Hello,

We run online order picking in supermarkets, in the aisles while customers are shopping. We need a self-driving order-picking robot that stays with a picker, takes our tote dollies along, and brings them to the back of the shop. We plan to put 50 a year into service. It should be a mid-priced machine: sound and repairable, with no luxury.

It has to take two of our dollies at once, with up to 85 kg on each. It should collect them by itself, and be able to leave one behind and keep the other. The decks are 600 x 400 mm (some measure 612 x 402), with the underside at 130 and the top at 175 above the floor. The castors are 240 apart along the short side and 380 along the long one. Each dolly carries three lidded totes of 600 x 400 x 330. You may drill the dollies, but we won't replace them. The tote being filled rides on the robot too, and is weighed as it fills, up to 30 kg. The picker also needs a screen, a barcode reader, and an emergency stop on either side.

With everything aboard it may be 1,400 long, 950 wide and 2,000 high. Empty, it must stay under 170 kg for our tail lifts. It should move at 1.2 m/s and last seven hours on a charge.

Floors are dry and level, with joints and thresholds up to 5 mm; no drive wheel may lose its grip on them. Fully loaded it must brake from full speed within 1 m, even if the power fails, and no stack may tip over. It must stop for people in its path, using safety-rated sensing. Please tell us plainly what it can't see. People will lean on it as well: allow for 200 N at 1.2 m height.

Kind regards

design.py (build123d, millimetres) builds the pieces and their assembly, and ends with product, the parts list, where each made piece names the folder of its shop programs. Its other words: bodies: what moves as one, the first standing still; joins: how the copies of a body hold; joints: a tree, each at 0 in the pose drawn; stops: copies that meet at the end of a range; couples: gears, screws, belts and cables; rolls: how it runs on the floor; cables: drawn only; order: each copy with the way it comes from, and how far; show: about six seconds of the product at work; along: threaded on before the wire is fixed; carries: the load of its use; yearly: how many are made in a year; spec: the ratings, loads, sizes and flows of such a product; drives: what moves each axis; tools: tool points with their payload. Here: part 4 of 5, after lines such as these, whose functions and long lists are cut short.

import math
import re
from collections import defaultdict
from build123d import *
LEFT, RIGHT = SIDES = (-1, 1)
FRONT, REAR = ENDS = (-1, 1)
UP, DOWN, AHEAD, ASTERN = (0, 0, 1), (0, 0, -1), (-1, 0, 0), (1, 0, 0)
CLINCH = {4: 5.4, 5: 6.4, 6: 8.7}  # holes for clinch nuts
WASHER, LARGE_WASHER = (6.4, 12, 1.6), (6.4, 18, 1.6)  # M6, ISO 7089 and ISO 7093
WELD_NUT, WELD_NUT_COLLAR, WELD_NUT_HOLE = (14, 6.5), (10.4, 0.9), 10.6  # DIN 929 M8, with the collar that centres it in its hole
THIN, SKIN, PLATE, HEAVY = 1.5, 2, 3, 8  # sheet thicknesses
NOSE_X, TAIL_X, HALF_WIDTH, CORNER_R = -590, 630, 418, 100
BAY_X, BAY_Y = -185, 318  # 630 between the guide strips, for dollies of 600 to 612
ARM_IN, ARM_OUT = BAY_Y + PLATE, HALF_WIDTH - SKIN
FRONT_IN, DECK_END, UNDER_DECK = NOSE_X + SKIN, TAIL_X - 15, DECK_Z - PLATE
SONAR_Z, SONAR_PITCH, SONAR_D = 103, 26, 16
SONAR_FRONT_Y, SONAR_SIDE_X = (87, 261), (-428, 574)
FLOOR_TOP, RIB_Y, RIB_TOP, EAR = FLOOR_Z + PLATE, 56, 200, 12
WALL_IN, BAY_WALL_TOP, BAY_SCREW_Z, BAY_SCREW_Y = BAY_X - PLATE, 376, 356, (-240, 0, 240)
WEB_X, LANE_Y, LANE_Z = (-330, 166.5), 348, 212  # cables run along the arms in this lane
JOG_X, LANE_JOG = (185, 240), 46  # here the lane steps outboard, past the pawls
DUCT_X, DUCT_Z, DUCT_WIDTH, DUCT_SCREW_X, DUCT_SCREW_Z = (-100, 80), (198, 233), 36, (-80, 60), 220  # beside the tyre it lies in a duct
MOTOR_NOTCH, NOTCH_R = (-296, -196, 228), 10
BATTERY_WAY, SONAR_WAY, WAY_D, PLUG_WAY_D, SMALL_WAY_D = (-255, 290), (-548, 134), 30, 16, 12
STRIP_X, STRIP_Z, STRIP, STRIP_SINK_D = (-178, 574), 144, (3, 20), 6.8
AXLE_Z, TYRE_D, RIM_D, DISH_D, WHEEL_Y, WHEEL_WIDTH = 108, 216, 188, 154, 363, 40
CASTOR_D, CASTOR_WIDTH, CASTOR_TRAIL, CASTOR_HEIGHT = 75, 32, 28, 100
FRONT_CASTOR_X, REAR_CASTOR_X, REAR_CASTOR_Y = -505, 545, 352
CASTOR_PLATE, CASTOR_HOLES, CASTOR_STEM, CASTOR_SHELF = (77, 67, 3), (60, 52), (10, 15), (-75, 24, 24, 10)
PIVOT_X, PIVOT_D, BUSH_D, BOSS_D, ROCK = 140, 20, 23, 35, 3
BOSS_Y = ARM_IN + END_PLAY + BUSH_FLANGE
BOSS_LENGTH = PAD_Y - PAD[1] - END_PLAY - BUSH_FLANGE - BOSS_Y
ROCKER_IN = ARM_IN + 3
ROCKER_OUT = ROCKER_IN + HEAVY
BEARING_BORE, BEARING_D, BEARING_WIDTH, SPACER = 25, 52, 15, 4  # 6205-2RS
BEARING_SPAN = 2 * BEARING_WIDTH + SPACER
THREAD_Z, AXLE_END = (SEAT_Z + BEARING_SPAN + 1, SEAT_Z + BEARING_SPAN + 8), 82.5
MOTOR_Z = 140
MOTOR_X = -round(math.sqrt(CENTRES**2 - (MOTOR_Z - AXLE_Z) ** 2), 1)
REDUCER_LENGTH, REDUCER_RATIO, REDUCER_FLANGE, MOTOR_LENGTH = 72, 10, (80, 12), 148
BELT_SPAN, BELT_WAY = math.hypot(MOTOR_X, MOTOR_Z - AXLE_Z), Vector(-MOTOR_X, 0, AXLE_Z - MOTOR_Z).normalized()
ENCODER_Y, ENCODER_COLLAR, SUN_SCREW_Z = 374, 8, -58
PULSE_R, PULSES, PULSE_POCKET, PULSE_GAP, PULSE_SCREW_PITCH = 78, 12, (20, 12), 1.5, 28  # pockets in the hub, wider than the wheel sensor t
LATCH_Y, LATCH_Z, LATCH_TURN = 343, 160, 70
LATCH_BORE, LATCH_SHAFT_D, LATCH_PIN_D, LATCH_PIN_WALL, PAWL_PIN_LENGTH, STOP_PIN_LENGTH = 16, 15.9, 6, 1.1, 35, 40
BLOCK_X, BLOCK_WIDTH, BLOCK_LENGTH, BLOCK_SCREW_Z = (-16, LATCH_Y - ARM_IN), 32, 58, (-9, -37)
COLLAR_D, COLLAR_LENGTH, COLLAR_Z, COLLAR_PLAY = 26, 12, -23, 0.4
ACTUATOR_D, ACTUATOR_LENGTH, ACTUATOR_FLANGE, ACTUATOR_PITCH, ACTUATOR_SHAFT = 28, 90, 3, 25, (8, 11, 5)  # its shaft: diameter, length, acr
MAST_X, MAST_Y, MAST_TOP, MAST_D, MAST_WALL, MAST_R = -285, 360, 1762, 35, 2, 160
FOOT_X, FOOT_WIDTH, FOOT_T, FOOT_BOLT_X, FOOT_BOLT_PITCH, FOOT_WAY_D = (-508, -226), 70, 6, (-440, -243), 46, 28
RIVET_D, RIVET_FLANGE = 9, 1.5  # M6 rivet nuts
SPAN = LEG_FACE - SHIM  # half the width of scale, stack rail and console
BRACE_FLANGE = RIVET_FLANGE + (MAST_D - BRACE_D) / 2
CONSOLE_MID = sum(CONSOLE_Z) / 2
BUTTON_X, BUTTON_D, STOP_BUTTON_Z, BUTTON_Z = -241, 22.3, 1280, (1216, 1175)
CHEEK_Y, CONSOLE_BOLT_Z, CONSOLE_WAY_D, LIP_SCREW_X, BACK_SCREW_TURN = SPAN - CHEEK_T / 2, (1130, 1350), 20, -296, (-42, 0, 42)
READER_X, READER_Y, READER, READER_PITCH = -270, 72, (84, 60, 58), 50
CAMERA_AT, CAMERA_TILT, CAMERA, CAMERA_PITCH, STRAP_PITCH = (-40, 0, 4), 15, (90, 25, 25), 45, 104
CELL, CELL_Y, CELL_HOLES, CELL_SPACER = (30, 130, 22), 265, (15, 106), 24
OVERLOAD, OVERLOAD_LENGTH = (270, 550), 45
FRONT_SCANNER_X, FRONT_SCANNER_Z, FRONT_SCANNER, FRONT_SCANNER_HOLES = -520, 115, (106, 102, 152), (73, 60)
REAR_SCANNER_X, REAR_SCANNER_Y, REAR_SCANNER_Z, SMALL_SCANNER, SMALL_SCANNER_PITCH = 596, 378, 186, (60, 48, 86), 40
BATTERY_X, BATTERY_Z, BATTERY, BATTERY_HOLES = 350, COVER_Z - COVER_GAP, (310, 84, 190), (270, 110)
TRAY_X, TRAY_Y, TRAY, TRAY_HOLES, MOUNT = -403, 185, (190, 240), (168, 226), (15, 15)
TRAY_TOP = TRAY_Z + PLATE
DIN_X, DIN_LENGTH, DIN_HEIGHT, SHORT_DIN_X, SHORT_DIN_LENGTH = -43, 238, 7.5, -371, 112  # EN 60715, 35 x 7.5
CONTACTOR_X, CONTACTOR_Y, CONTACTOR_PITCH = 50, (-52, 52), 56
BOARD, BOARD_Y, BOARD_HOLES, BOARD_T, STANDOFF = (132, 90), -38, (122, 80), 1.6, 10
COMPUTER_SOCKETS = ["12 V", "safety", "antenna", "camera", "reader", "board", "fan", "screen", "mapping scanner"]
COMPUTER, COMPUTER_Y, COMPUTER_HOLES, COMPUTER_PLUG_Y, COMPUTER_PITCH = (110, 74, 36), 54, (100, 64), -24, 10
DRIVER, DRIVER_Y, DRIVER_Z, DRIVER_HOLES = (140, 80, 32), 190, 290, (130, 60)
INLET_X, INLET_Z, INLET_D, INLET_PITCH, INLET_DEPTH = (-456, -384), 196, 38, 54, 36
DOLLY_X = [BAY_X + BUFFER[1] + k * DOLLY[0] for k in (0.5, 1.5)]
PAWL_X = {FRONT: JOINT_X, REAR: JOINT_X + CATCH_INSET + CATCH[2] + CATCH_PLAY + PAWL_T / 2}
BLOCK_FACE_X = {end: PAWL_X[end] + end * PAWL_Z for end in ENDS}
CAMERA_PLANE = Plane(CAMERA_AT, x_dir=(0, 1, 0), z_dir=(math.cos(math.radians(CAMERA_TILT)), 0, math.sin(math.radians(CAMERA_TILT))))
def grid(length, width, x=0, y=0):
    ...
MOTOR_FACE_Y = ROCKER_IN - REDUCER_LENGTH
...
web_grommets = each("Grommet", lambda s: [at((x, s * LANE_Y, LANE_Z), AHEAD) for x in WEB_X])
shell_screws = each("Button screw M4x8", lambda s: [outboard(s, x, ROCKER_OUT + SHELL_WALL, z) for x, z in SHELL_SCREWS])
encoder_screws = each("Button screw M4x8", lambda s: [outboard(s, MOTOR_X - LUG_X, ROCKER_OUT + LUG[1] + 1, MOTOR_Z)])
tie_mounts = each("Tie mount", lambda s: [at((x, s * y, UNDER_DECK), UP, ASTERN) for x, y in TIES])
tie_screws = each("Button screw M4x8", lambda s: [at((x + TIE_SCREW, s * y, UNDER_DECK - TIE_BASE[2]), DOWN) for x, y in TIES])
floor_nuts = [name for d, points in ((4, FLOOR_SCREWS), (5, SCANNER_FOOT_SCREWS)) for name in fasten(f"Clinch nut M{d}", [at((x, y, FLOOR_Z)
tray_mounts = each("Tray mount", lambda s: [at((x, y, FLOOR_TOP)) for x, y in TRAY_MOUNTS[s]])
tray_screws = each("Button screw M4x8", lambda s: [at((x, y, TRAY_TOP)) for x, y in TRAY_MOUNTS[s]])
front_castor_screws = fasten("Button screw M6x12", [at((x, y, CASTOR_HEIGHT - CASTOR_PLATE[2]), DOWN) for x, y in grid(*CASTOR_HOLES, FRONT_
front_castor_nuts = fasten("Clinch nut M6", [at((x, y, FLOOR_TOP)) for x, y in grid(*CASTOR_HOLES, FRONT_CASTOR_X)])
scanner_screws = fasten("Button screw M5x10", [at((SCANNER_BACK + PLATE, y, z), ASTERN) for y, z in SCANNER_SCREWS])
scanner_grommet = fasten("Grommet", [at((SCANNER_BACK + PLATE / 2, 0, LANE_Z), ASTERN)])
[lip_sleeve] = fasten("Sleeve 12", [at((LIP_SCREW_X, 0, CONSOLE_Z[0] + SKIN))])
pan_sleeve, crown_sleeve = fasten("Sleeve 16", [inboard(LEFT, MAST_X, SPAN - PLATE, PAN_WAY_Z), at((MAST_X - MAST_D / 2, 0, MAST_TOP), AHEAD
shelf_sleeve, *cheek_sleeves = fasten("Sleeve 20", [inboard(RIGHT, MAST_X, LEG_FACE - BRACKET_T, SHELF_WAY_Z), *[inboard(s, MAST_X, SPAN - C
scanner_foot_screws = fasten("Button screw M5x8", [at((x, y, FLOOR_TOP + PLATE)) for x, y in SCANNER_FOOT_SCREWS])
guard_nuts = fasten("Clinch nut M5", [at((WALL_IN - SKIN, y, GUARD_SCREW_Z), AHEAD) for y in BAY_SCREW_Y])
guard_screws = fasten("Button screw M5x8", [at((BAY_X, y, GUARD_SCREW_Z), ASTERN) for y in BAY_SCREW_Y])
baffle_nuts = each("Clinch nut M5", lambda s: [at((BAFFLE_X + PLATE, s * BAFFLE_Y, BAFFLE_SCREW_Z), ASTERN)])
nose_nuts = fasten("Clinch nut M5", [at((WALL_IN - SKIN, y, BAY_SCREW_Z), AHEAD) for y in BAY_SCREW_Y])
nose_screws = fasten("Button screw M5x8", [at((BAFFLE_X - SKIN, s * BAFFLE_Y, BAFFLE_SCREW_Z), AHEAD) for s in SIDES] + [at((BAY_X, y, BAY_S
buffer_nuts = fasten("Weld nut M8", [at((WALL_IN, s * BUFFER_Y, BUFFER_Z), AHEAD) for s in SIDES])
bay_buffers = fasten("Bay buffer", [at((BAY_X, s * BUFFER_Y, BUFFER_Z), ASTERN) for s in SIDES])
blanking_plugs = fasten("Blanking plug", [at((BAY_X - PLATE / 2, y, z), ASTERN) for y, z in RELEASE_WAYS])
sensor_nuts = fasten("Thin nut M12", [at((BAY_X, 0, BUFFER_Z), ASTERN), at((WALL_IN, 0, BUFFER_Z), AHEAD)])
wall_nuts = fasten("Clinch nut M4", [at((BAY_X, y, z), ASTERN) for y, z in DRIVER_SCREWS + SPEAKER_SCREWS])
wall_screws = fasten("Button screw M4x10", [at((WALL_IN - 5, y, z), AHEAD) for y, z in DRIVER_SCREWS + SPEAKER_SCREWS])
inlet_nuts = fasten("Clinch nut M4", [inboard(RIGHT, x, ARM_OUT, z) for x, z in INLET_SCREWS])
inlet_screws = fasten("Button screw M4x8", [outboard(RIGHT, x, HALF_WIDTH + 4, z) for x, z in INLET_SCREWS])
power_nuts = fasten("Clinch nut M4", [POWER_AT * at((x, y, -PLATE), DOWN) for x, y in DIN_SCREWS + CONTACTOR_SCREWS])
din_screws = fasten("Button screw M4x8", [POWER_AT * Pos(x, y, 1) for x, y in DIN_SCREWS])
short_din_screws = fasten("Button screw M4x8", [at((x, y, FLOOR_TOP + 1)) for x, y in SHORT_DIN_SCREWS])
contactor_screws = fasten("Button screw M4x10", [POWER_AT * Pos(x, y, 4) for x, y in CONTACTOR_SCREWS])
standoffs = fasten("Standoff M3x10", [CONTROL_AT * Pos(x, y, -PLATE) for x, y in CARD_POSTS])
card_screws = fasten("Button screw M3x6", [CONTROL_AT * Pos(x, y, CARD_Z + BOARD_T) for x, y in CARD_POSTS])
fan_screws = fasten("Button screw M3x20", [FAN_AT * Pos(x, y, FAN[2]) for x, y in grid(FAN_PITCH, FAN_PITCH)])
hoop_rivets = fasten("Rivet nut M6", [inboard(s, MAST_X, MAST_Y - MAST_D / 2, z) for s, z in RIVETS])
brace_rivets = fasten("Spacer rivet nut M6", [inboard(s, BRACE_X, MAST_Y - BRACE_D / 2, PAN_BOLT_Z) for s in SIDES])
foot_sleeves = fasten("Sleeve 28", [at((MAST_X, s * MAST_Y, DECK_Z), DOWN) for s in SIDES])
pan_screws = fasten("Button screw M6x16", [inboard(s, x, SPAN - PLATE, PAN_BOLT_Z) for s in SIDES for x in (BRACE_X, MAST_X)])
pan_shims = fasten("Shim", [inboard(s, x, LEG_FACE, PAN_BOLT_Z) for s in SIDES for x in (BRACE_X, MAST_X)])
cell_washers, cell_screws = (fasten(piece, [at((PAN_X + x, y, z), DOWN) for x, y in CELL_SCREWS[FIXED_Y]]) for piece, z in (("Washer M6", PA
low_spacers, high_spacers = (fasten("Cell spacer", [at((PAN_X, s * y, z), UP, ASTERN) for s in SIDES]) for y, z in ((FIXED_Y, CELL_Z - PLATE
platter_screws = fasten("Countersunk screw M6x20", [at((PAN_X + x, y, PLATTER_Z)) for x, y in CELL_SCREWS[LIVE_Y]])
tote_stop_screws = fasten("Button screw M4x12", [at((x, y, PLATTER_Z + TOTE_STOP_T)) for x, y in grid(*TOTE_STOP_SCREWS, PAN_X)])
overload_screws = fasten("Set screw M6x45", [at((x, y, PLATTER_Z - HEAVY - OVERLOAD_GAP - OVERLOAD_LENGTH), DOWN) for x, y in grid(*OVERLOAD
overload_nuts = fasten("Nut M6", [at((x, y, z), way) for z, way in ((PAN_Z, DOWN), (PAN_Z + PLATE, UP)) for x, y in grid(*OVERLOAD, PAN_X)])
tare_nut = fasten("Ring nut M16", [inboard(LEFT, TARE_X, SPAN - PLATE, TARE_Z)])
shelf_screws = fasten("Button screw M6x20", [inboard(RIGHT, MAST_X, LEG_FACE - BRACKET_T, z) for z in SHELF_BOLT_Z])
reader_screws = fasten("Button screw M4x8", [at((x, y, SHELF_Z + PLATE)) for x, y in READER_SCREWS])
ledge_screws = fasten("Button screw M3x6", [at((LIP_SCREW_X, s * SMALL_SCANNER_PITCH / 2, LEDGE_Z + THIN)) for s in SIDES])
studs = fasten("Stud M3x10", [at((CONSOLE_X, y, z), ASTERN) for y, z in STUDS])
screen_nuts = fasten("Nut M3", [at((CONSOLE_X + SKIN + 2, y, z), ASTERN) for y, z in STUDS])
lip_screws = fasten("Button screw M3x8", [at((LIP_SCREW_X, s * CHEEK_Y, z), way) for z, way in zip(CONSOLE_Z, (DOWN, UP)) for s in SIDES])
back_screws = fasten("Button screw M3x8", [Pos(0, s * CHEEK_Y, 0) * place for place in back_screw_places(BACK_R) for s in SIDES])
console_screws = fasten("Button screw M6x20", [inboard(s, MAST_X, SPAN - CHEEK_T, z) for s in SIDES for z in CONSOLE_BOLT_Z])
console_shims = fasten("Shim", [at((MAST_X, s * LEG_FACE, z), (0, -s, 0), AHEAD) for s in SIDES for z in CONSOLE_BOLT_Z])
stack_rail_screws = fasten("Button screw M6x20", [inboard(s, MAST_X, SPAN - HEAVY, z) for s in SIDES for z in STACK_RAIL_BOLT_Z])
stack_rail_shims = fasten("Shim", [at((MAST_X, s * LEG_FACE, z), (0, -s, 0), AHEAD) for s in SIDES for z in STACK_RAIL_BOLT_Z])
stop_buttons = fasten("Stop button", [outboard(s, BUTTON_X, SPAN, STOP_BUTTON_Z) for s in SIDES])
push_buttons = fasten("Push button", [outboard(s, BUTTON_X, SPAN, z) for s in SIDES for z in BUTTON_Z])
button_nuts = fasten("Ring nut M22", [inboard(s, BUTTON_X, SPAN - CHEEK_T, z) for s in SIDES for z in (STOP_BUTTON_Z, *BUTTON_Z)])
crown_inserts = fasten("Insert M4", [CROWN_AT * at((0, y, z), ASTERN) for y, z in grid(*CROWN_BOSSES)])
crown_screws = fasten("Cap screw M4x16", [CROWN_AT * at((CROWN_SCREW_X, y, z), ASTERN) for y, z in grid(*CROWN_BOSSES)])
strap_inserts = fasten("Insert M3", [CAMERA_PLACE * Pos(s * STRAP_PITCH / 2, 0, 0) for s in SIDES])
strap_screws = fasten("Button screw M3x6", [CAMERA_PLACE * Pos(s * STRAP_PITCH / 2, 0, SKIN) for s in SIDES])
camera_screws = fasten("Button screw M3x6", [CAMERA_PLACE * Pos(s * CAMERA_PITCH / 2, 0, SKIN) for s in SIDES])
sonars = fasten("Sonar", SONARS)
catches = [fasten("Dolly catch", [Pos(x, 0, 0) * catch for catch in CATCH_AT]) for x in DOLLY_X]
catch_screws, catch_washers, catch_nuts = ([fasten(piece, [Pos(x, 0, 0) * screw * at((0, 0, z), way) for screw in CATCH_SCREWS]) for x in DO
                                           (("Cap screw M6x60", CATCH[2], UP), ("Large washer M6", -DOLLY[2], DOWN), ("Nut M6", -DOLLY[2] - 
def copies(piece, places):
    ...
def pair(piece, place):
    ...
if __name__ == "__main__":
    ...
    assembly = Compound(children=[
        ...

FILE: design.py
        *copies(make_set_screw(4, 5), placed["Set screw M4x5"]),  # Set screw M4x5
        *copies(make_set_screw(4, 8), placed["Set screw M4x8"]),  # Set screw M4x8
        *copies(make_set_screw(6, OVERLOAD_LENGTH), placed["Set screw M6x45"]),  # Set screw M6x45
        *copies(make_nut(3, 5.5, 2.4), placed["Nut M3"]),  # Nut M3
        *copies(make_nut(5, 8, 4.7), placed["Nut M5"]),  # Nut M5
        *copies(make_nut(6, 10, 5.2), placed["Nut M6"]),  # Nut M6
        *copies(make_weld_nut(), placed["Weld nut M8"]),  # Weld nut M8
        *copies(make_ring(*WASHER[:2], 0, WASHER[2]), placed["Washer M6"]),  # Washer M6
        *copies(make_ring(*LARGE_WASHER[:2], 0, LARGE_WASHER[2]), placed["Large washer M6"]),  # Large washer M6
        *copies(make_nut(12, 18, 6), placed["Thin nut M12"]),  # Thin nut M12
        *copies(make_ring(16, 21, 0, 3), placed["Ring nut M16"]),  # Ring nut M16
        *copies(make_ring(BARREL_D, 28, 0, 5), placed["Ring nut M22"]),  # Ring nut M22
        *copies(make_ring(4, CLINCH[4], -0.9, 0, 7.9, 2), placed["Clinch nut M4"]),  # Clinch nut M4
        *copies(make_ring(5, CLINCH[5], -0.9, 0, 8.7, 2), placed["Clinch nut M5"]),  # Clinch nut M5
        *copies(make_ring(6, CLINCH[6], -0.9, 0, 11, 4), placed["Clinch nut M6"]),  # Clinch nut M6
        *copies(make_ring(6, RIVET_D, -12.5, 0, 13, RIVET_FLANGE), placed["Rivet nut M6"]),  # Rivet nut M6
        *copies(make_ring(6, RIVET_D, -12.5, 0, 13, BRACE_FLANGE), placed["Spacer rivet nut M6"]),  # Spacer rivet nut M6
        *copies(make_ring(3, 4.2, 0, STANDOFF), placed["Standoff M3x10"]),  # Standoff M3x10
        *copies(make_ring(3, 4, -4, 0), placed["Insert M3"]),  # Insert M3
        *copies(make_ring(4, 5, -8, 0), placed["Insert M4"]),  # Insert M4
        *copies(make_pin(3, 10), placed["Stud M3x10"]),  # Stud M3x10
        *copies(make_pin(5, 12), placed["Stud M5x12"]),  # Stud M5x12
        *copies(make_grommet(), placed["Grommet"]),  # Grommet
        *copies(make_sleeve(SMALL_WAY_D, 5), placed["Sleeve 12"]),  # Sleeve 12
        *copies(make_sleeve(PLUG_WAY_D, 11), placed["Sleeve 16"]),  # Sleeve 16
        *copies(make_sleeve(CONSOLE_WAY_D, 15), placed["Sleeve 20"]),  # Sleeve 20
        *copies(make_sleeve(FOOT_WAY_D, FOOT_T, PLATE + 1), placed["Sleeve 28"]),  # Sleeve 28
        *pair(make_edge_trim(), lambda s: Pos(sum(MOTOR_NOTCH[:2]) / 2, s * (BAY_Y + PLATE / 2), MOTOR_NOTCH[2])),  # Edge trim
        *copies(make_tie_mount(), placed["Tie mount"]),  # Tie mount
        *copies(make_shim(), placed["Shim"]),  # Shim
        *copies(make_blanking_plug(), placed["Blanking plug"]),  # Blanking plug
    ])


# ---------------------------------------------------------------- the product

BLUE, WHITE, STEEL, DARK = "#0a84cc paint", "#f0e6de paint", "stainless steel", "black plastic"
S235, ALU, ALU_BAR, INOX = "mild steel S235", "aluminium 5052-H32", "aluminium 6061-T6", "stainless steel 304"
HAND = {LEFT: "left", RIGHT: "right"}


def made(material, finish, *names):
    return {name: {"folder": name.lower().replace(" ", "_"), "material": material, "finish": finish} for name in names}


def bought(what, finish, material, grams, *threads, **more):
    return {"bought": what, "finish": finish, "material": material, "grams": grams, **({"threads": list(threads)} if threads else {}), **more}


def thread(d, start, way, length, male=False, pitch=None):
    end = Vector(start) + Vector(way) * length
    return {"male": male, "d": d, "pitch": pitch or {3: 0.5, 4: 0.7, 5: 0.8, 6: 1, 8: 1.25, 10: 1.5}[d], "from": list(start), "to": list(end)}


MOTOR = "servo motor 48 V 400 W 1.27 N m 3000 rpm, keyed shaft, with commutation encoder and 24 V 0.8 N m spring brake with hand release"
REDUCER = "planetary gearbox 10:1"  # size 60, ordered with plain holes in its flange, a keyed input, a keyed shaft 80 long and output bearings for 1.5 kN of belt pull; lip seal, greased for life
TYRE = "press-on tyre 216 x 40, bored 187.75 to 187.85 for a rim of 188 -0.05: antistatic polyurethane 92 A cast on a steel band"
ENCODER = "safety encoder 60 mm, 1024 sin/cos, 24 V, keyed hollow shaft 14"
CASTOR = "swivel castor 75 x 32, polyurethane, 150 kg, sealed races"  # with a plate under the nose, and an M10 stem on the rockers
ACTUATOR = "servo gearmotor 28 mm, 24 V 0.5 A, 2 N m, 20 rpm, with power-off brake 3 N m, absolute output encoder, separate logic supply, and CAN in and out"
CHARGING_SOCKET = "charging socket 58 V 20 A, touch-proof female contacts, sprung flap, with drive-inhibit contact"
FRONT_LIDAR, REAR_LIDAR, MAP_LIDAR = "safety laser scanner 270 deg 3 m, 24 V 8 W", "compact safety laser scanner 270 deg 4 m, 24 V 4 W", "compact laser scanner 270 deg 25 m, 9 to 28 V 4 W"
SCANNER_THREADS = [thread(3, (0, s * SMALL_SCANNER_PITCH / 2, 0), UP, 7) for s in SIDES]
STANDARDS = {"Button screw": "ISO7380", "Cap screw": "ISO4762", "Countersunk screw": "ISO10642", "Set screw": "ISO4026", "Washer": "ISO7089", "Nut": "ISO4032", "Clinch nut": "CLINCH",
             "Standoff": "STANDOFF", "Stud": "STUD"}

pieces = {
    **made(S235, BLUE, "Floor", "Floor rib", "Nose deck", "Rail", "Bay wall", "Front web", "Arm web", "Arm deck", "Cover post", "Battery shelf", "Skirt", "Pivot pad", "Pivot packer"),
    **made(ALU, BLUE, "Cover band left", "Cover band right", "Cover cheek left", "Cover cheek right", "Cover tab", "Nose cover", "Nose tab"),
    **made(S235, "black paint", "Rocker plate", "Pivot boss", "Castor shelf", "Tension lug", "Motor guard"),
    **made(S235, "zinc steel", "Pin keeper", "Tension plate", "Pawl", "Latch collar", "Scanner bracket", "Scanner hanger"),
    **made(S235, "blackened steel", "Inner spacer", "Outer spacer"),
    **made("alloy steel 42CrMo4", "blackened steel", "Wheel axle"),
    **made("alloy steel 42CrMo4", "zinc steel", "Latch shaft"),
    **made(INOX, STEEL, "Pivot pin", "Hoop", "Brace left", "Brace right", "Mast foot", "Ledge", "Shelf", "Shelf bracket", "Scale pan", "Cell spacer"),
    **made(ALU_BAR, "aluminium", "Wheel hub", "Wheel pulley", "Pinion", "Latch block", "Dolly catch"),
    **made(ALU, "aluminium", "Platter", "Tote stop", "Power plate", "Control plate", "Camera strap", "Cable duct"),
    **made(ALU, WHITE, "Console front", "Console cheek", "Console back", "Stack rail"),
    **made("PA12", WHITE, "Crown front", "Crown rear"),
    **made("PA12", DARK, "Belt shell A", "Belt shell B"),
    **made("acrylic", "#4a3a32 plastic", "Crown window"),  # dark, but clear to infrared
    **made("acetal (POM)", DARK, "Guide strip"),
    **made("brass C260", "brass", "Axle guide"),
    **made("FR4", "green plastic", "Control board"),
    "Tyre": bought(TYRE, "#44484c rubber", "TPU", 330),
    "Tyre band": bought(TYRE, "steel", "steel", 570),
    "Wheel sensor": bought("inductive proximity sensor 12 mm, flush, flange mount, factor 1: range 4 on aluminium as on steel, 2 kHz, 24 V 15 mA", "yellow plastic", "PA6", 25),  # sure of 3.2, at a gap of 1.5
    "Bearing inner ring": {"bought": "BEARING 6205"},
    "Bearing outer ring": {"bought": "BEARING 6205"},
    "Axle nut": bought("bearing nut KM5, M25 x 1.5", "steel", "steel", 28, thread(BEARING_BORE, (0, 0, 0), UP, 7, pitch=1.5)),
    "Pivot bush": bought("flanged polymer plain bush 20 x 23 x 21.5", "dark grey plastic", "PA6", 4),
    "Belt": bought("toothed belt HTD 760-8M-20", "black rubber", "rubber CR", 85),
    "Key": bought("parallel key DIN 6885 A 5 x 5 x 60", "steel", "steel", 12),
    "Motor key": bought("parallel key DIN 6885 A 5 x 5 x 20", "steel", "steel", 4),
    "Reducer housing": bought(REDUCER, "blackened steel", "steel", 800, *[thread(4, (x, y, -REDUCER_LENGTH), UP, 12) for x, y in FLANGE_SCREWS]),
    "Reducer output": bought(REDUCER, "steel", "steel", 250),
    "Reducer sun": bought(REDUCER, "steel", "steel", 100, thread(4, (-CARRIER_D / 2, 0, SUN_SCREW_Z), ASTERN, 8)),
    "Motor stator": bought(MOTOR, "black paint", "aluminium", 1350),
    "Motor rotor": bought(MOTOR, "steel", "steel", 450),
    "Encoder body": bought(ENCODER, "yellow paint", "aluminium", 210),
    "Encoder hub": bought(ENCODER, STEEL, "steel", 50, thread(4, (-12, 0, ENCODER_COLLAR / 2), ASTERN, 5)),
    "Castor plate": bought(CASTOR, "zinc steel", "steel", 170),
    "Castor stem": bought(CASTOR, "zinc steel", "steel", 110, thread(CASTOR_STEM[0], (0, 0, 0), UP, CASTOR_STEM[1], True)),
    "Castor fork": bought(CASTOR, "zinc steel", "steel", 190),
    "Castor wheel": bought(CASTOR, "#e8cf9f plastic", "TPU", 170),
    "Rocker stop": bought("rubber buffer 20 x 15, stud M6 x 10", "black rubber", "rubber NR", 12, thread(6, (0, 0, 0), DOWN, 10, True)),
    "Bay buffer": bought("rubber buffer 40 x 50, stud M8 x 23", "black rubber", "rubber NR", 90, thread(8, (0, 0, 0), DOWN, 23, True)),
    "Tray mount": bought("rubber-metal mount 15 x 15, M4 male and female", "black rubber", "rubber NR", 7, thread(4, (0, 0, 0), DOWN, 10, True), thread(4, (0, 0, MOUNT[1]), DOWN, 6)),
    "Latch pin": bought(f"coiled spring pin ISO 8750 {LATCH_PIN_D} x {PAWL_PIN_LENGTH}", "steel", "spring steel", 5),
    "Stop pin": bought(f"coiled spring pin ISO 8750 {LATCH_PIN_D} x {STOP_PIN_LENGTH}", "steel", "spring steel", 5),
    "Actuator case": bought(ACTUATOR, "black paint", "aluminium", 230),
    "Actuator shaft": bought(ACTUATOR, STEEL, "steel", 10),
    "Front scanner": bought(FRONT_LIDAR, "yellow paint", "aluminium", 1100, *[thread(5, (FRONT_SCANNER[0] / 2, y, z - FRONT_SCANNER_Z), AHEAD, 9) for y, z in SCANNER_SCREWS]),
    "Front scanner hood": bought(FRONT_LIDAR, DARK, "PC", 100),
    "Rear scanner": bought(REAR_LIDAR, "yellow paint", "aluminium", 220, *SCANNER_THREADS),
    "Rear scanner hood": bought(REAR_LIDAR, DARK, "PC", 30),
    "Mapping scanner": bought(MAP_LIDAR, "#3a7ab0 paint", "aluminium", 220, *SCANNER_THREADS),
    "Mapping scanner hood": bought(MAP_LIDAR, DARK, "PC", 30),
    "Sonar": bought("ultrasonic range sensor 40 kHz, 5 V 15 mA, RS-485 in and out", DARK, "ABS", 18),
    "Dolly sensor": bought("photoelectric proximity sensor M12, 24 V 20 mA", STEEL, "brass", 25, thread(12, (0, 0, 0), DOWN, SENSOR[0], True, 1)),
    "Camera": bought("infrared 3D camera, USB 5 V 3.5 W", "aluminium", "aluminium", 75, *[thread(3, (s * CAMERA_PITCH / 2, 0, 0), DOWN, 6) for s in SIDES]),
    "Antenna": bought("adhesive Wi-Fi antenna 2.4 and 5 GHz", DARK, "FR4", 5),
    "Screen": bought("touch panel 9 inch, 12 V 8 W", "#101828 plastic", "ABS", 650),
    "Barcode reader": bought("barcode reader, USB 5 V 1.5 W", "#e02838 plastic", "ABS", 220, *[thread(4, (s * READER_PITCH / 2, 0, 0), DOWN, 9) for s in SIDES]),
    "Load cell": bought("single-point load cell 50 kg, 130 x 30 x 22, 2 mV/V, 3 to 10 V", "aluminium", "aluminium", 200, *[thread(6, (x, y, 0), UP, CELL[2]) for x, y in grid(*CELL_HOLES)]),
    "Summing box": bought("load cell summing box, two inputs with trimmers, adhesive base", "grey plastic", "ABS", 40),
    "Stop button": bought("one-piece emergency stop button 22 mm, head 40, 2 NC in its barrel, 24 V 3 A", "red plastic", "PA6", 60, thread(BARREL_D, (0, 0, 0), DOWN, BARREL, True, 1)),
    "Push button": bought("one-piece push button 22 mm, 24 V 3 A", DARK, "PA6", 30, thread(BARREL_D, (0, 0, 0), DOWN, BARREL, True, 1)),
    "Tare button": bought("push button 16 mm, 24 V 1 A", "dark grey plastic", "PA6", 12, thread(16, (0, 0, 0), DOWN, TARE_BARREL, True, 1)),
    "Battery": bought("LiFePO4 battery pack 25.6 V 40 Ah, with BMS protection rated for two packs in series, 50 A fuse, thermistor and isolated CAN", "dark grey paint", "aluminium", 11000,
                      *[thread(6, (x, s * BATTERY[1] / 2, z), (0, -s, 0), 12) for s in SIDES for x, z in grid(*BATTERY_HOLES)]),
    "Isolator": bought("battery isolator switch 60 V 100 A", "red plastic", "PA6", 130),
    "Charging socket": bought(CHARGING_SOCKET, DARK, "PA6", 55),
    "Charging flap": bought(CHARGING_SOCKET, DARK, "PA6", 5),
    "Servo driver": bought("servo driver 48 V 15 A, 35 A peak, CANopen, safe torque off, brake output", "black paint", "aluminium", 380),
    "Speaker": bought("loudspeaker 8 ohm 3 W", DARK, "ABS", 90),
    "Long DIN rail": bought(f"DIN rail EN 60715 35 x 7.5 x {DIN_LENGTH}", "zinc steel", "steel", 70),
    "Short DIN rail": bought(f"DIN rail EN 60715 35 x 7.5 x {SHORT_DIN_LENGTH}", "zinc steel", "steel", 40),
    "Breaker": bought("circuit breaker 2-pole 40 A 60 V DC, rail clip", "light grey plastic", "PA6", 230),
    "Distribution block": bought("fused distribution block 48 V 63 A, rail clip", "grey plastic", "PA6", 200),
    "Converter 24 V": bought("DC-DC converter 48 to 24 V 120 W, rail clip", "aluminium", "aluminium", 520),
    "Converter 12 V": bought("DC-DC converter 48 to 12 V 60 W, rail clip", "dark grey plastic", "PC", 220),
    "Charge diode": bought("ideal diode module 60 V 30 A with 25 A fuse, rail clip", "grey plastic", "PA6", 90),
    "Pre-charge relay": bought("pre-charge relay 60 V with 47 ohm 25 W resistor, coil 24 V, rail clip", "grey plastic", "PA6", 90),
    "Contactor": bought("DC contactor 60 V 100 A, coil 24 V, with mirror contact", DARK, "PA6", 200),
    "Safety controller": bought("modular safety controller with motion monitor, 24 V 10 W, rail clip", "yellow plastic", "PC", 640),
    "Computer": bought("embedded computer module 12 V 20 W, with heat sink, Ethernet switch, USB and Wi-Fi", "blackened steel", "aluminium", 260, *[thread(3, (x, y, COMPUTER[2]), DOWN, 8) for x, y in FAN_SCREWS]),
    "Fan": bought("fan 50 x 50 x 15, 12 V 1.5 W, 25 m3/h, with finger guard and speed signal", DARK, "PBT-GF30", 30),
    "Dolly": bought("plain tote dolly 600 x 400 on four castors, deck 130 to 175 high, 612 x 402 at most", "#34363a plastic", "PP", 3600, prop=True),
    "Tote": bought("nesting tote 600 x 400 x 330", "#b5a294 plastic", "PP", 2400, prop=True),
    "Tote lid": bought("tote lid 600 x 400", "#55565c plastic", "PP", 600, prop=True),

    "Weld nut M8": bought("weld nut DIN 929 M8", BLUE, "steel", 6, thread(8, (0, 0, -WELD_NUT_COLLAR[1]), UP, WELD_NUT[1])),
    "Large washer M6": bought("large washer ISO 7093 M6", "zinc steel", "steel", 3),
    "Thin nut M12": {"bought": "ISO4035 M12x1"},
    "Ring nut M16": bought("panel ring nut M16 x 1", DARK, "PA6", 1, thread(16, (0, 0, 0), UP, 3, pitch=1)),
    "Ring nut M22": bought("panel ring nut M22 x 1", DARK, "PA6", 2, thread(BARREL_D, (0, 0, 0), UP, 5, pitch=1)),
    "Rivet nut M6": bought("blind rivet nut M6, stainless, flat head", STEEL, "stainless steel", 4, thread(6, (0, 0, RIVET_FLANGE), DOWN, 14)),
    "Spacer rivet nut M6": bought("blind rivet nut M6, stainless, spacer head 3", STEEL, "stainless steel", 5, thread(6, (0, 0, BRACE_FLANGE), DOWN, 15)),
    "Insert M3": {"bought": "INSERT M3x4"},
    "Insert M4": {"bought": "INSERT M4x8"},
    "Grommet": bought("open grommet for a 30 hole in 3 mm sheet", "black rubber", "rubber EPDM", 4),
    **{f"Sleeve {d}": bought(f"split sleeve grommet for a {d} hole", "black rubber", "rubber EPDM", d // 8) for d in (SMALL_WAY_D, PLUG_WAY_D, CONSOLE_WAY_D, FOOT_WAY_D)},
    "Edge trim": bought(f"clip-on edge trim for 3 mm sheet, {TRIM_LENGTH} long", "black rubber", "rubber EPDM", 4),
    "Saddle strip": bought("self-adhesive rubber strip 10 x 2, once round the tube", "black rubber", "rubber EPDM", 3),
    "Stack pad": bought("self-adhesive sponge rubber strip 36 x 10, 560 long", "black rubber", "rubber EPDM", 30),
    "Tie mount": bought("screw-on cable tie mount 30 x 14 for M4, with its tie", DARK, "PA6", 3),
    "Shim": bought("slotted shim M6, stainless, picked from a set of 0.5 to 3", STEEL, "stainless steel", 1),
    "Blanking plug": bought("blind grommet for a 50 hole in 3 mm sheet", "black rubber", "rubber EPDM", 9),
    **{name: {"bought": f"{STANDARDS[kind]} {size}", **({"finish": STEEL} if kind == "Button screw" or name == "Cap screw M6x20" else {})}
       for name in placed for kind, _, size in [name.rpartition(" ")] if kind in STANDARDS},
}
pieces["Wheel axle"]["threads"] = [thread(BEARING_BORE, (0, 0, THREAD_Z[0]), UP, THREAD_Z[1] - THREAD_Z[0], True, 1.5)]


def of(side, *names):
    """That side's copy of each of these pieces; "{}" in a name stands for left or right."""
    return [f"{name.format(HAND[side])}-1" if "{}" in name else f"{name}-{1 + (side == RIGHT)}" for name in names]


def several(side, name, count):
    return [f"{name}-{k + 1 + count * (side == RIGHT)}" for k in range(count)]


def castor(k):
    return [f"Castor stem-{k - 1}" if k > 1 else "Castor plate-1", f"Castor fork-{k}", f"Castor wheel-{k}"]


def put(names, way=None, travel=40, **more):
    return {"put": [names] if isinstance(names, str) else names, **({"from": list(way), "travel": travel} if way else {}), **more}


def drive_in(names, travel=25, way=1):
    """Steps for fasteners, each along its own axis; those that come the same way share a step."""
    ways = defaultdict(list)
    for name in names:
        ways[tuple(round(way * v, 4) for v in place_of[name].z_axis.direction)].append(name)
    return [put(some, axis, travel) for axis, some in ways.items()]


def group(name, steps, way=None, travel=40, **more):
    """Built on the bench, then fitted as one."""
    return [{"group": name, "steps": steps}, put(f"@{name}", way, travel, **more)]


REAR_CASTOR, DOLLY_RUN = {LEFT: 2, RIGHT: 3}, {FRONT: 800, REAR: 1600}
STACKS = [[f"Dolly-{k + 1}", *[f"{name}-{3 * k + n}" for n in (1, 2, 3) for name in ("Tote", "Tote lid")]] for k in (0, 1)]
END = {FRONT: "front", REAR: "rear"}
bodies = {"frame": ["Floor-1"], "front fork": ["Castor fork-1"], "front castor": ["Castor wheel-1"],
          **{f"{END[end]} dolly": STACKS[k] + catches[k] + catch_screws[k] + catch_washers[k] + catch_nuts[k] for k, end in enumerate(ENDS)}}


def latches_at(end, turn):
    return {f"{hand} {END[end]} latch": turn for hand in HAND.values()}


joints = [
    {"name": "front swivel", "type": "hinge", "on": "frame", "moves": "front fork", "at": [FRONT_CASTOR_X, 0, CASTOR_HEIGHT - 12], "axis": UP},
    {"name": "front castor", "type": "hinge", "on": "front fork", "moves": "front castor", "at": [FRONT_CASTOR_X + CASTOR_TRAIL, 0, CASTOR_D / 2], "axis": [0, -1, 0]},
    # Each dolly rolls on its own castors between the guide strips
    *[{"name": f"{END[end]} dolly", "type": "slide", "on": "frame", "moves": f"{END[end]} dolly", "at": [x, 0, STRIP_Z], "axis": ASTERN, "range": [0, DOLLY_RUN[end]], "comes_out": True,
       "after": latches_at(REAR, LATCH_TURN) | (latches_at(FRONT, LATCH_TURN) | {"rear dolly": DOLLY_RUN[REAR]} if end == FRONT else {})} for end, x in zip(ENDS, DOLLY_X)],
]
couples, stops, drives, joins = [], [], [], []

for side, hand in HAND.items():
    out, k, y = (0, side, 0), REAR_CASTOR[side], side * (BOSS_Y + BOSS_LENGTH / 2)
    bodies |= {
        f"{hand} rocker": of(side, "Rocker plate", "Pivot boss", "Castor shelf", "Tension lug", "Tension plate", "Wheel axle", "Inner spacer", "Axle nut", "Belt", "Belt shell A", "Belt shell B",
                             "Reducer housing", "Motor stator", "Encoder body", "Wheel sensor") + castor(k)[:1] + several(side, "Bearing inner ring", 2)
        + [n for names in (bushes, axle_screws, reducer_screws, tension_nuts, tension_screws, motor_screws, shell_screws, encoder_screws, pulse_screws) for n in names[side]],
        f"{hand} wheel": of(side, "Wheel hub", "Tyre", "Tyre band", "Wheel pulley", "Outer spacer") + several(side, "Bearing outer ring", 2) + pulley_screws[side],
        f"{hand} pinion": of(side, "Pinion", "Key", "Reducer output", "Encoder hub") + pinion_screws[side] + collar_screws[side],
        f"{hand} rotor": of(side, "Motor rotor", "Motor key", "Reducer sun") + sun_screws[side],
        f"{hand} fork": castor(k)[1:2],
        f"{hand} castor": castor(k)[2:],
    }
    joints += [
        # The floor sets a rocker, through its wheel and its castor
        {"name": f"{hand} rocker", "type": "hinge", "on": "frame", "moves": f"{hand} rocker", "at": [PIVOT_X, y, AXLE_Z], "axis": [0, 1, 0], "range": [-ROCK, ROCK], "holds_by": "load"},
        {"name": f"{hand} wheel", "type": "hinge", "on": f"{hand} rocker", "moves": f"{hand} wheel", "at": [0, side * (WHEEL_Y + BEARING_SPAN / 2), AXLE_Z], "axis": [0, -1, 0]},
        {"name": f"{hand} pinion", "type": "hinge", "on": f"{hand} rocker", "moves": f"{hand} pinion", "at": [MOTOR_X, side * ROCKER_IN, MOTOR_Z], "axis": [0, -1, 0]},
        {"name": f"{hand} rotor", "type": "hinge", "on": f"{hand} rocker", "moves": f"{hand} rotor", "at": [MOTOR_X, side * MOTOR_FACE_Y, MOTOR_Z], "axis": [0, -1, 0]},
        {"name": f"{hand} swivel", "type": "hinge", "on": f"{hand} rocker", "moves": f"{hand} fork", "at": [REAR_CASTOR_X, side * REAR_CASTOR_Y, CASTOR_HEIGHT - 12], "axis": UP},
        {"name": f"{hand} castor", "type": "hinge", "on": f"{hand} fork", "moves": f"{hand} castor", "at": [REAR_CASTOR_X + CASTOR_TRAIL, side * REAR_CASTOR_Y, CASTOR_D / 2], "axis": [0, -1, 0]},
    ]
    couples += [
        {"follows": f"{hand} pinion", "drive": f"{hand} wheel", "between": of(side, "Pinion", "Wheel pulley"), "belt": of(side, "Belt")[0]},
        {"follows": f"{hand} rotor", "drive": f"{hand} pinion", "ratio": REDUCER_RATIO, "between": of(side, "Reducer sun", "Reducer output"), "unit": True},
    ]
    stops += [{"joint": f"{hand} rocker", "at": turn, "between": of(side, "Rocker plate") + [stop]} for turn, stop in zip((ROCK, -ROCK), rocker_stops[side])]
    # 1.27 N m x 20 x 0.92 = 23 N m; the driver limits the peak to 50; 2,120 rpm at the motor is 1.2 m/s.
    drives.append({"joint": f"{hand} wheel", "by": of(side, "Motor stator", "Motor rotor"), "rated": 23, "peak": 50, "speed": 640, "brake": True})
    for end in ENDS:
        latch, name, turns = latches[side, end], f"{hand} {END[end]}", [0, LATCH_TURN]
        bodies[f"{name} pawl"] = [latch[piece] for piece in ("Pawl", "Latch shaft", "Latch collar", "Latch pin", "Stop pin", "Actuator shaft")]
        joints.append({"name": f"{name} latch", "type": "hinge", "on": "frame", "moves": f"{name} pawl", "at": [BLOCK_FACE_X[end] - end * COLLAR_Z, side * LATCH_Y, LATCH_Z], "axis": [-side, 0, 0], "range": turns})
        stops += [{"joint": f"{name} latch", "at": turn, "between": [latch["Stop pin"], latch["Latch block"]]} for turn in turns]
        drives.append({"joint": f"{name} latch", "by": [latch["Actuator case"], latch["Actuator shaft"]], "rated": 2, "peak": 2, "speed": 120, "brake": True})
        joins += [[latch[pin], latch[host], "press"] for pin, hub in (("Latch pin", "Pawl"), ("Stop pin", "Latch collar")) for host in (hub, "Latch shaft")]  # the coiled pins come 6.25 to 6.5 across, and grip both hub and shaft
    rail, deck, pad, packer, band, rocker, hub, foot = of(side, "Rail", "Arm deck", "Pivot pad", "Pivot packer", "Cover band {}", "Rocker plate", "Wheel hub", "Mast foot")
    rib, baffle, webs, tabs = *of(side, "Floor rib", "Nose deck"), of(side, "Front web", "Arm web"), several(side, "Cover tab", 3)
    welds = {  # MIG on the frame and rockers, TIG on covers and mast
        "Floor-1": [rib, rail], baffle: [rib, rail], rail: ["Bay wall-1", deck, *webs, *of(side, "Battery shelf")], deck: [*of(side, "Cover post", "Battery shelf"), *webs, *weld_nuts[side]],
        "Skirt-1": [deck, baffle, rib, rail, *webs, packer], pad: [deck, webs[1], packer], band: [*of(side, "Cover cheek {}"), *tabs], "Nose cover-1": of(side, "Nose tab"),
        rocker: of(side, "Pivot boss", "Castor shelf", "Tension lug"), foot: ["Hoop-1", *of(side, "Brace {}")], "Hoop-1": of(side, "Brace {}"),
    }
    joins += [[a, b, "weld"] for a, others in welds.items() for b in others]
    # The bushes come oversize and the hub's seat is N7, but both are drawn to size; a flange, or a lip and a spigot, holds each along its axis
    joins += [[*of(side, "Pivot boss"), bush, "press"] for bush in bushes[side]]
    joins += [[hub, other, "press"] for other in several(side, "Bearing outer ring", 2) + of(side, "Tyre band")]
    joins += [[name, host, "press"] for names, host in ((stop_nuts, deck), (keeper_studs, rail), (baffle_nuts, baffle), (hanger_nuts, *of(side, "Scanner hanger")), (tension_nuts, *of(side, "Tension plate")),
                                                        (duct_nuts, *of(side, "Cable duct"))) for name in names[side]]
    joins += [[*of(side, "Edge trim"), rail, "clamp"]]
    joins += [[nut, tab, "press"] for nut, tab in zip(tab_nuts[side], tabs)]

joins += [["Skirt-1", "Floor-1", "weld"], ["Ledge-1", "Hoop-1", "weld"], ["Shelf-1", "Shelf bracket-1", "weld"]]  # the shelf is TIG stitched to its bracket
joins += [[nut, "Bay wall-1", "weld"] for nut in buffer_nuts]
joins += [[sonar, "Skirt-1", "glue"] for sonar in sonars] + [["Summing box-1", "Scale pan-1", "glue"]]  # acrylic foam tape
joins += [["Crown window-1", "Crown front-1", "glue"], ["Antenna-1", "Crown rear-1", "glue"], ["Stack pad-1", "Stack rail-1", "glue"]]
clinched = {"Floor-1": floor_nuts + front_castor_nuts, "Skirt-1": inlet_nuts, "Bay wall-1": wall_nuts, "Nose cover-1": nose_nuts, "Motor guard-1": guard_nuts, "Power plate-1": power_nuts,
            "Control plate-1": standoffs, "Console front-1": studs}
joins += [[name, host, "press"] for host, names in clinched.items() for name in names]  # the sheet flows into their grooves, which aren't drawn
joins += [[insert, "Crown front-1", "press"] for insert in crown_inserts + strap_inserts]  # knurled, and melted in
joins += [[name, "Hoop-1", "press"] for name in (pan_sleeve, shelf_sleeve, crown_sleeve, *cheek_sleeves)] + [[lip_sleeve, "Console front-1", "press"]]
joins += [[name, f"Mast foot-{k}", "press"] for k, name in enumerate(foot_sleeves, 1)]
# Rivet nuts are upset behind the tube's wall, and are drawn as they come
joins += [[nut, "Hoop-1", "crimp"] for nut in hoop_rivets] + [[nut, f"Brace {hand}-1", "crimp"] for nut, hand in zip(brace_rivets, HAND.values())]
joins += [[f"Saddle strip-{k}", "Hoop-1", "glue"] for k in (1, 2)]
joins += [[f"{name}-1", "Long DIN rail-1", "clamp"] for name in MODULES] + [["Safety controller-1", "Short DIN rail-1", "clamp"]]
joins += [[upper, lower, "rests"] for stack in (*STACKS, ["Platter-1", "Tote-7", "Tote-8"]) for lower, upper in zip(stack, stack[1:])]


def frame_side(side):
    out, hand = (0, side, 0), HAND[side]
    deck = [put(of(side, "Arm deck")), *drive_in(stop_nuts[side] + weld_nuts[side]), put(of(side, "Cover post"), UP)]
    return [put(of(side, "Floor rib"), UP, 150), *group(f"{hand} nose deck", [put(of(side, "Nose deck")), *drive_in(baffle_nuts[side])], UP, 80),
            *group(f"{hand} rail", [put(of(side, "Rail")), *drive_in(keeper_studs[side], way=-1)], out), put(of(side, "Front web", "Arm web"), out, 120),
            *group(f"{hand} deck", deck, UP, 300), put(of(side, "Battery shelf"), UP, 280)]


def rocker_steps(side):
    out, inward, hand = (0, side, 0), (0, -side, 0), HAND[side]
    inner, outer = several(side, "Bearing inner ring", 2), several(side, "Bearing outer ring", 2)
    wheel = [put(of(side, "Wheel hub")), put(of(side, "Tyre", "Tyre band"), out, 50), put([inner[1], outer[1]], inward, 45), put(of(side, "Outer spacer"), inward), put(of(side, "Inner spacer"), inward),
             put([inner[0], outer[0]], inward), put(of(side, "Wheel pulley"), inward), *drive_in(pulley_screws[side], 35)]
    motor = [put(of(side, "Motor stator", "Motor rotor")), put(of(side, "Motor key"), UP)]
    reducer = [put(of(side, "Reducer housing", "Reducer output", "Reducer sun")), put(of(side, "Key"), UP)]
    return [put(of(side, "Rocker plate")), put(of(side, "Pivot boss"), out), put(of(side, "Castor shelf", "Tension lug"), out), *drive_in(bushes[side]),
            put(of(side, "Wheel axle", "Wheel sensor"), out), *drive_in(axle_screws[side] + pulse_screws[side]), *group(f"{hand} wheel", wheel, out, 90), put(of(side, "Axle nut"), out),
            *group(f"{hand} reducer", reducer, inward, 90), *group(f"{hand} tension plate", [put(of(side, "Tension plate")), *drive_in(tension_nuts[side], 10)], out, 80), *drive_in(reducer_screws[side], 90),
            put(of(side, "Belt"), in_place="threaded"),  # endless: with no pinion there yet, it goes slack over the tyre
            put(of(side, "Pinion"), out, 80), *drive_in(pinion_screws[side]),  # into the belt, flange last, with the reducer slid back
            *drive_in(tension_screws[side]),  # tensions the belt, and the reducer's four screws are then tightened; in service all five are reached with the rocker in place
            *group(f"{hand} motor", motor, inward), *drive_in(motor_screws[side], 145), *drive_in(sun_screws[side]),
            put(of(side, "Encoder body", "Encoder hub"), out), *drive_in(encoder_screws[side] + collar_screws[side]),
            put(of(side, "Belt shell A"), BELT_WAY.cross(Vector(inward)), 70), put(of(side, "Belt shell B"), BELT_WAY.cross(Vector(out)), 70), *drive_in(shell_screws[side], 45),
            put(castor(REAR_CASTOR[side]), DOWN)]


def latch_steps(side, end):
    latch = latches[side, end]
    bench = [put(latch["Latch block"]), put(latch["Latch collar"], (0, side, 0)), put(latch["Latch shaft"], (-end, 0, 0), 60), *drive_in([latch["Stop pin"]], 45),
             put([latch["Actuator case"], latch["Actuator shaft"]], (end, 0, 0)), *drive_in(latch["flange screws"], ACTUATOR_LENGTH + 5)]
    return [*group(f"{HAND[side]} {END[end]} latch", bench, DOWN, 160), *drive_in(latch["block screws"])]


def pawl_steps(side, end):
    """A pawl goes in from the bay, between the tips of the two shafts, and then along onto its own."""
    latch = latches[side, end]
    return [put(latch["Pawl"], path=[[(PAWL_X[-end] - PAWL_X[end]) / 2, 0, 0], [0, -side * 80, 0]]), *drive_in([latch["Latch pin"]])]


def dolly_steps(k):
    bench = [put(STACKS[k][0]), put(catches[k], UP), *drive_in(catch_screws[k], 70), *drive_in(catch_washers[k]), *drive_in(catch_nuts[k])]
    return group(f"dolly {k + 1}", bench, DOWN, 220)


def slip_in(shims):
    return [put(shim, place_of[shim].x_axis.direction) for shim in shims]


def arm_steps(side):
    out, inward, hand = (0, side, 0), (0, -side, 0), HAND[side]
    scanner = [put(of(side, "Scanner hanger")), *drive_in(hanger_nuts[side], 10), put(of(side, "Rear scanner", "Rear scanner hood"), UP), *drive_in(rear_scanner_screws[side])]
    return [*drive_in(rail_grommets[side] + web_grommets[side], 10), put(of(side, "Edge trim"), DOWN), put(tie_mounts[side], DOWN, 170), *drive_in(tie_screws[side] + rocker_stops[side], 170),
            *group(f"{hand} duct", [put(of(side, "Cable duct")), *drive_in(duct_nuts[side], 10)], DOWN, 170), *drive_in(duct_screws[side]),
            *group(f"{hand} scanner", scanner, DOWN, 200), *drive_in(hanger_screws[side]),
            *[step for steps in (latch_steps, pawl_steps) for end in ENDS for step in steps(side, end)],
            put(of(side, "Axle guide"), DOWN, 70), *drive_in(guide_screws[side]),
            *[put(sonar, path=[list(place_of[sonar].z_axis.direction * -5), [0, 0, -50]]) for sonar in sonars if place_of[sonar].position.Y * side > 0],
            *group(f"{hand} rocker", rocker_steps(side), DOWN, 150),
            *group(f"{hand} pin", [put(of(side, "Pivot pin")), put(of(side, "Pin keeper"), DOWN)], inward, 110), *drive_in(keeper_nuts[side]),
            put(of(side, "Guide strip"), inward), *drive_in(strip_screws[side])]


def cover_steps(side):
    tabs = several(side, "Cover tab", 3)
    steps = [put(of(side, "Cover band {}")), put(of(side, "Cover cheek {}"), (0, side, 0)), put(tabs, (0, -side, 0)), *drive_in(tab_nuts[side], 10)]
    return [*group(f"{HAND[side]} cover", steps, (0, side, 0), 120), *drive_in(tab_screws[side])]


order = [
    *group("frame", [put("Floor-1"), *drive_in(floor_nuts + front_castor_nuts), *frame_side(LEFT), *frame_side(RIGHT), *group("bay wall", [put("Bay wall-1"), *drive_in(wall_nuts + buffer_nuts)], UP, 310),
                     *group("skirt", [put("Skirt-1"), *drive_in(inlet_nuts)], DOWN, 170), put(["Pivot packer-1", "Pivot packer-2"], DOWN, 160), put(["Pivot pad-1", "Pivot pad-2"], DOWN, 160)]),
    *arm_steps(LEFT), *arm_steps(RIGHT),  # from below, with the frame on trestles
    put(castor(1), DOWN), *drive_in(front_castor_screws, 18),
    *group("guard", [put("Motor guard-1"), *drive_in(guard_nuts, 10)], DOWN), *drive_in(guard_screws), *drive_in(bay_buffers + blanking_plugs),
    put("Dolly sensor-1", ASTERN, 50), *drive_in(sensor_nuts, 35),
    *group("front scanner", [put("Scanner bracket-1"), *drive_in(scanner_grommet), put(["Front scanner-1", "Front scanner hood-1"], AHEAD), *drive_in(scanner_screws)], UP, 210), *drive_in(scanner_foot_screws),
    put(["Servo driver-1", "Servo driver-2", "Speaker-1"], UP, 130), *drive_in(wall_screws), put(["Charging socket-1", "Charging flap-1", "Isolator-1"], (0, 1, 0)), *drive_in(inlet_screws),
    *drive_in(both(tray_mounts)),
    *group("power", [put("Power plate-1"), *drive_in(power_nuts), put("Long DIN rail-1", UP), *drive_in(din_screws), *[put(f"{name}-1", (0, 1, 0), 240) for name in MODULES],
                     put(["Contactor-1", "Contactor-2"], UP), *drive_in(contactor_screws)], UP, 260),
    *group("control", [put("Control plate-1"), *drive_in(standoffs, way=-1), put(["Control board-1", "Computer-1"], UP), *drive_in(card_screws), put("Fan-1", UP), *drive_in(fan_screws)], UP, 260),
    *drive_in(both(tray_screws)),
    *group("safety", [put("Short DIN rail-1"), put("Safety controller-1", ASTERN, 120)], UP, 210), *drive_in(short_din_screws),
    *[put(of(side, "Battery"), (0, side, 0), 100) for side in SIDES], *drive_in(both(battery_screws)),
    *group("mast", [put("Hoop-1"), put(["Brace left-1", "Brace right-1"], AHEAD), put(["Mast foot-1", "Mast foot-2"], DOWN), put("Ledge-1", AHEAD, 90),
                    *drive_in(hoop_rivets + brace_rivets + foot_sleeves)], UP, 300),
    *drive_in(both(foot_screws)),
    *group("scale", [put("Scale pan-1"), put("Tare button-1", (0, -1, 0)), *drive_in(tare_nut), *drive_in(low_spacers, 60), put(["Load cell-1", "Load cell-2", "Summing box-1"], UP, 60),
                     *drive_in(cell_washers), *drive_in(cell_screws + overload_screws, 55), *drive_in(overload_nuts)], path=[[0, 0, 30], [-400, 0, 0]]),
    *[put(name, path=[list(place_of[name].z_axis.direction * 25), [0, 0, 45], [-400, 0, 0]]) for name in pan_screws], *slip_in(pan_shims), *drive_in([pan_sleeve]),
    *drive_in(high_spacers), put("Platter-1", UP), *drive_in(platter_screws), put(["Tote stop-1", "Tote stop-2"], UP), *drive_in(tote_stop_screws),
    *group("shelf", [put("Shelf-1"), put("Shelf bracket-1", DOWN), put("Barcode reader-1", DOWN), *drive_in(reader_screws)], path=[[0, -10, 0], [-300, 0, 0]]), *drive_in([*shelf_screws, shelf_sleeve]),
    *group("stack rail", [put("Stack rail-1"), put("Stack pad-1", ASTERN)], ASTERN, 80), *drive_in(stack_rail_screws), *slip_in(stack_rail_shims),
    put(["Mapping scanner-1", "Mapping scanner hood-1"], DOWN), *drive_in(ledge_screws, 40),
    *group("console", [put("Console front-1"), *drive_in([lip_sleeve]), *drive_in(studs, way=-1), put("Screen-1", ASTERN), *drive_in(screen_nuts), put(["Console cheek-1", "Console cheek-2"], ASTERN),
                       *drive_in(lip_screws), *drive_in(stop_buttons + push_buttons, 50), *drive_in(button_nuts, 45)], ASTERN, 80),
    *drive_in(console_screws), *slip_in(console_shims), *drive_in([*cheek_sleeves, crown_sleeve]), put("Console back-1", ASTERN, 90), *drive_in(back_screws),
    put(["Saddle strip-1", "Saddle strip-2"], in_place="wound"),
    *group("crown front", [put("Crown front-1"), *drive_in(crown_inserts + strap_inserts, 12), put("Crown window-1", AHEAD),
                           *group("camera", [put("Camera strap-1"), put("Camera-1", -CAMERA_PLANE.z_dir), *drive_in(camera_screws)], CAMERA_PLANE.z_dir, 70), *drive_in(strap_screws)], AHEAD),
    *group("crown rear", [put("Crown rear-1"), put("Antenna-1", AHEAD, 70)], ASTERN), *drive_in(crown_screws, 90),
    *cover_steps(LEFT), *cover_steps(RIGHT),
    *group("nose cover", [put("Nose cover-1"), *drive_in(nose_nuts, 10), put(["Nose tab-1", "Nose tab-2"], DOWN)], AHEAD, 430), *drive_in(nose_screws),
    *group("picking totes", [put("Tote-7"), put("Tote-8", UP, 260)], path=[[0, 0, 12], [-420, 0, 0]]),
    *dolly_steps(0), *dolly_steps(1), *[put(name, UP, 540) for layer in list(zip(*STACKS))[1:] for name in layer],  # in use they are stacked outside, and roll in past the open pawls
]


# ---------------------------------------------------------------- wiring
# A lead is the list of corners from a terminal to where its cable is free in the nose.
# Each cable ends in its unit's keyed plug or terminal; the plugs, and the ties that lace the runs in the nose, aren't drawn

RED, BLACK, ORANGE, GREY, YELLOW, VIOLET = (f"{colour} plastic" for colour in ("red", "black", "orange", "grey", "yellow", "#7a4fa0"))
MINUS, DATA, PLUS = -1, 0, 1  # a battery's terminals, from the bottom
BEND = 4  # a cable's bend radius, in diameters


def stub(point, way=UP):
    return [point, tuple(Vector(point) + Vector(way))]


def mirrored(side, *points):
    return [(x, side * y, z) for x, y, z in points]


def pole(module, end, k):
    y, width, height, poles = MODULES[module]
    return stub((TRAY_X + DIN_X + end * TERMINAL[0], TRAY_Y + y + (k - (poles - 1) / 2) * width / poles, TRAY_TOP + height - TERMINAL[1]))


def safety(side, k):
    width, height, poles = SAFETY
    return stub((SHORT_DIN_X + (k - (poles - 1) / 2) * width / poles, side * TERMINAL[0], FLOOR_TOP + height - TERMINAL[1]))


def board(name):
    x, y = board_socket(name)
    return stub((TRAY_X + x, BOARD_Y + y - TRAY_Y, TRAY_TOP + CARD_Z + BOARD_T))


def computer(name):
    return stub((TRAY_X + socket_x(name, COMPUTER_SOCKETS, COMPUTER_PITCH), COMPUTER_Y + COMPUTER_PLUG_Y - TRAY_Y, TRAY_TOP + CARD_Z + COMPUTER_TOP))


def contactor(k, side):
    return stub((TRAY_X + CONTACTOR_X, TRAY_Y + CONTACTOR_Y[k] + side * CONTACTOR_STUDS / 2, TRAY_TOP + CONTACTOR_TOP))


def stud_side(k, side):
    """A second lug on a contactor's stud."""
    return stub((TRAY_X + CONTACTOR_X - 5, TRAY_Y + CONTACTOR_Y[k] + side * CONTACTOR_STUDS / 2, TRAY_TOP + CONTACTOR_TOP - 4), AHEAD)


def coil(k):
    return stub((TRAY_X + CONTACTOR_X + CONTACTOR_D / 2, TRAY_Y + CONTACTOR_Y[k], TRAY_TOP + CONTACTOR_TOP / 2), ASTERN)


def driver(side, row, k):
    return stub((WALL_IN - DRIVER[2], side * (DRIVER_Y + k * DRIVER_PLUGS[0]), DRIVER_Z + row * DRIVER_PLUGS[1] / 2), AHEAD)


def battery(side, k):
    x, y, z = BATTERY_X - BATTERY[0] / 2 - POLE_LENGTH, ARM_IN + BATTERY[1] / 2, BATTERY_Z + BATTERY[2] / 2 + k * BATTERY_POLE
    way_x, way_z = BATTERY_WAY[0], BATTERY_WAY[1] + 7 * k
    return mirrored(side, (x, y, z), (x - 30, y, z), (0, y, way_z), (way_x, y, way_z), (way_x, BAY_Y, way_z))


def inlet(k, dx, dz=0):
    return [(INLET_X[k] + dx, y, INLET_Z + dz) for y in (HALF_WIDTH - INLET_DEPTH, BAY_Y)]


def front_sonar(side, k, end):
    return stub((FRONT_IN + SONAR[2] / 2, side * (SONAR_FRONT_Y[k] + end * SONAR_PITCH / 2), SONAR_Z + SONAR[1] / 2))


def side_sonar(side, k, end):
    return stub((SONAR_SIDE_X[k] + end * SONAR_PITCH / 2, side * (ARM_OUT - SONAR[2] / 2), SONAR_Z + SONAR[1] / 2))

def along_arm(side, x, dy, dz, turn):
    """Forward from x, past the pawls, through web and duct, and in over the reducer."""
    y, z, inward = LANE_Y + dy, LANE_Z + dz, MOTOR_NOTCH[1] - turn
    behind = [(x, y + LANE_JOG, z), (JOG_X[1], y + LANE_JOG, z), (JOG_X[0], y, z)] if x > JOG_X[1] else [(x, y, z)]
    return mirrored(side, *behind, (inward, y, z), (inward, BAY_Y, z))


def down_mast(side, dx, dy, z, under):
    """Down a leg from z, at that place in its bore, and in under the deck."""
    x, y = MAST_X + dx, MAST_Y + dy
    return mirrored(side, (x, y, z), (x, y, MOTOR_NOTCH[2] - under), (x, BAY_Y, MOTOR_NOTCH[2] - under))


def button(side, z, dx=0):
    return stub((BUTTON_X + dx, side * (SPAN - BARREL), z), (0, -side, 0))


def button_loom(side, dx):
    turn = SPAN - BARREL - 24
    return button(side, STOP_BUTTON_Z) + mirrored(side, (BUTTON_X, turn, STOP_BUTTON_Z), (MAST_X + dx, turn, CONSOLE_MID)) + down_mast(side, dx, 4, CONSOLE_MID, 14)


def rounded(corners, r):
    """Points and directions along a run with its corners rounded. In the hoop's bend it follows the tube."""
    corners = [Vector(p) for p in corners]
    corners = [p for before, p in zip([None, *corners], corners) if before is None or (p - before).length > 0.01]
    ways = [(b - a).normalized() for a, b in zip(corners, corners[1:])]
    through = [(corners[0], ways[0])]
    for p, before, after in zip(corners[1:], ways, ways[1:]):
        if (turn := math.radians(before.get_angle(after))) > 0.001:
            in_hoop = abs(p.Y) > SPAN and p.Z > MAST_TOP - MAST_D
            reach = (MAST_R + p.Z - MAST_TOP if in_hoop else r) * math.tan(turn / 2)
            middle = p + (after - before).normalized() * reach * math.tan(turn / 4)
            through += [(p - before * reach, before), *[(middle, (before + after).normalized())] * in_hoop, (p + after * reach, after)]
    through.append((corners[-1], ways[-1]))
    return [now for before, now in zip([None, *through], through) if before is None or (now[0] - before[0]).length > 0.5]


def cable(d, finish, head, legs, tail, moving=("", [])):
    """From one lead to another. Each of the legs runs along the axes that it names, to the number given or else level with the tail:
    "z250 x" rises to 250, then runs along x until it is over the tail. Moving is a body and the corners on it, from which a free loop reaches the head."""
    corners = list(head)
    for leg in legs.split():
        corner = list(corners[-1])
        for axis, value in re.findall(r"([xyz])(-?[\d.]*)", leg):
            corner["xyz".index(axis)] = float(value) if value else tail[-1]["xyz".index(axis)]
        corners.append(corner)
    runs = [(body, rounded(points, BEND * d)) for body, points in (moving, ("frame", corners + tail[::-1])) if points]
    return {"d": d, "finish": finish, "through": [[body, [round(v, 2) for v in p], [round(v, 3) for v in way]] for body, run in runs for p, way in run]}


def motor_cable(d, finish, side, k):
    tail = driver(side, 1, -2 * k)
    loop = [(tail[0][0] - 44, tail[0][1], tail[0][2])]
    return cable(d, finish, loop, "", tail, (f"{HAND[side]} rocker", stub((MOTOR_X, side * (MOTOR_FACE_Y - MOTOR_PLUGS[k]), MOTOR_Z + PLUG_TOP))))


def encoder_cable(side, legs):
    y, z = ENCODER_Y + ENCODER_COLLAR + ENCODER_D / 4, MOTOR_Z + ENCODER_D / 2
    on_rocker = mirrored(side, (MOTOR_X, y, z), (MOTOR_X, y, z + 21), (MOTOR_X, BAY_Y - 10, z + 21))
    return cable(5, YELLOW, stub((MOTOR_X + 14, side * 215, 236), (0, -side, 0)), legs, safety(side, 9), (f"{HAND[side]} rocker", on_rocker))


def rear_scanner_cable(side, legs):
    x, y, low = REAR_SCANNER_X, REAR_SCANNER_Y, REAR_SCANNER_Z - 28
    head = mirrored(side, (x, y, REAR_SCANNER_Z), (x, y, low), (x - 60, y, low)) + along_arm(side, x - 120, 0, 6, 34)
    return cable(6, YELLOW, head, legs, safety(side, 8))


def wheel_sensor_cable(side, legs):
    """Leaves the sensor at its foot, and rises close to the rocker, 20 from the tyre."""
    x, y = PULSE_R + 19, ROCKER_OUT + 7
    head = mirrored(side, (x, y, LANE_Z - 25), (x, y, LANE_Z + 6)) + along_arm(side, DUCT_X[1] - 20, -7, 6, 24)
    return cable(3, YELLOW, head, legs, safety(side, 7), (f"{HAND[side]} rocker", mirrored(side, (PULSE_R + PULSE_SENSOR_D / 2, y, AXLE_Z), (x, y, AXLE_Z), (x, y, AXLE_Z + 30))))


def actuator(side, end, k):
    """One of the two plugs on top of a latch's motor, counted from its free end."""
    return stub((BLOCK_FACE_X[end] + end * (BLOCK_LENGTH + ACTUATOR_LENGTH - 8 - 14 * k), side * LATCH_Y, LATCH_Z + ACTUATOR_D / 2))


def latch_cable(side, legs):
    lead = actuator(side, FRONT, 0)
    return cable(4, GREY, lead + along_arm(side, lead[0][0], LATCH_Y - LANE_Y, 0, 16), legs, board(f"{HAND[side]} latches"))
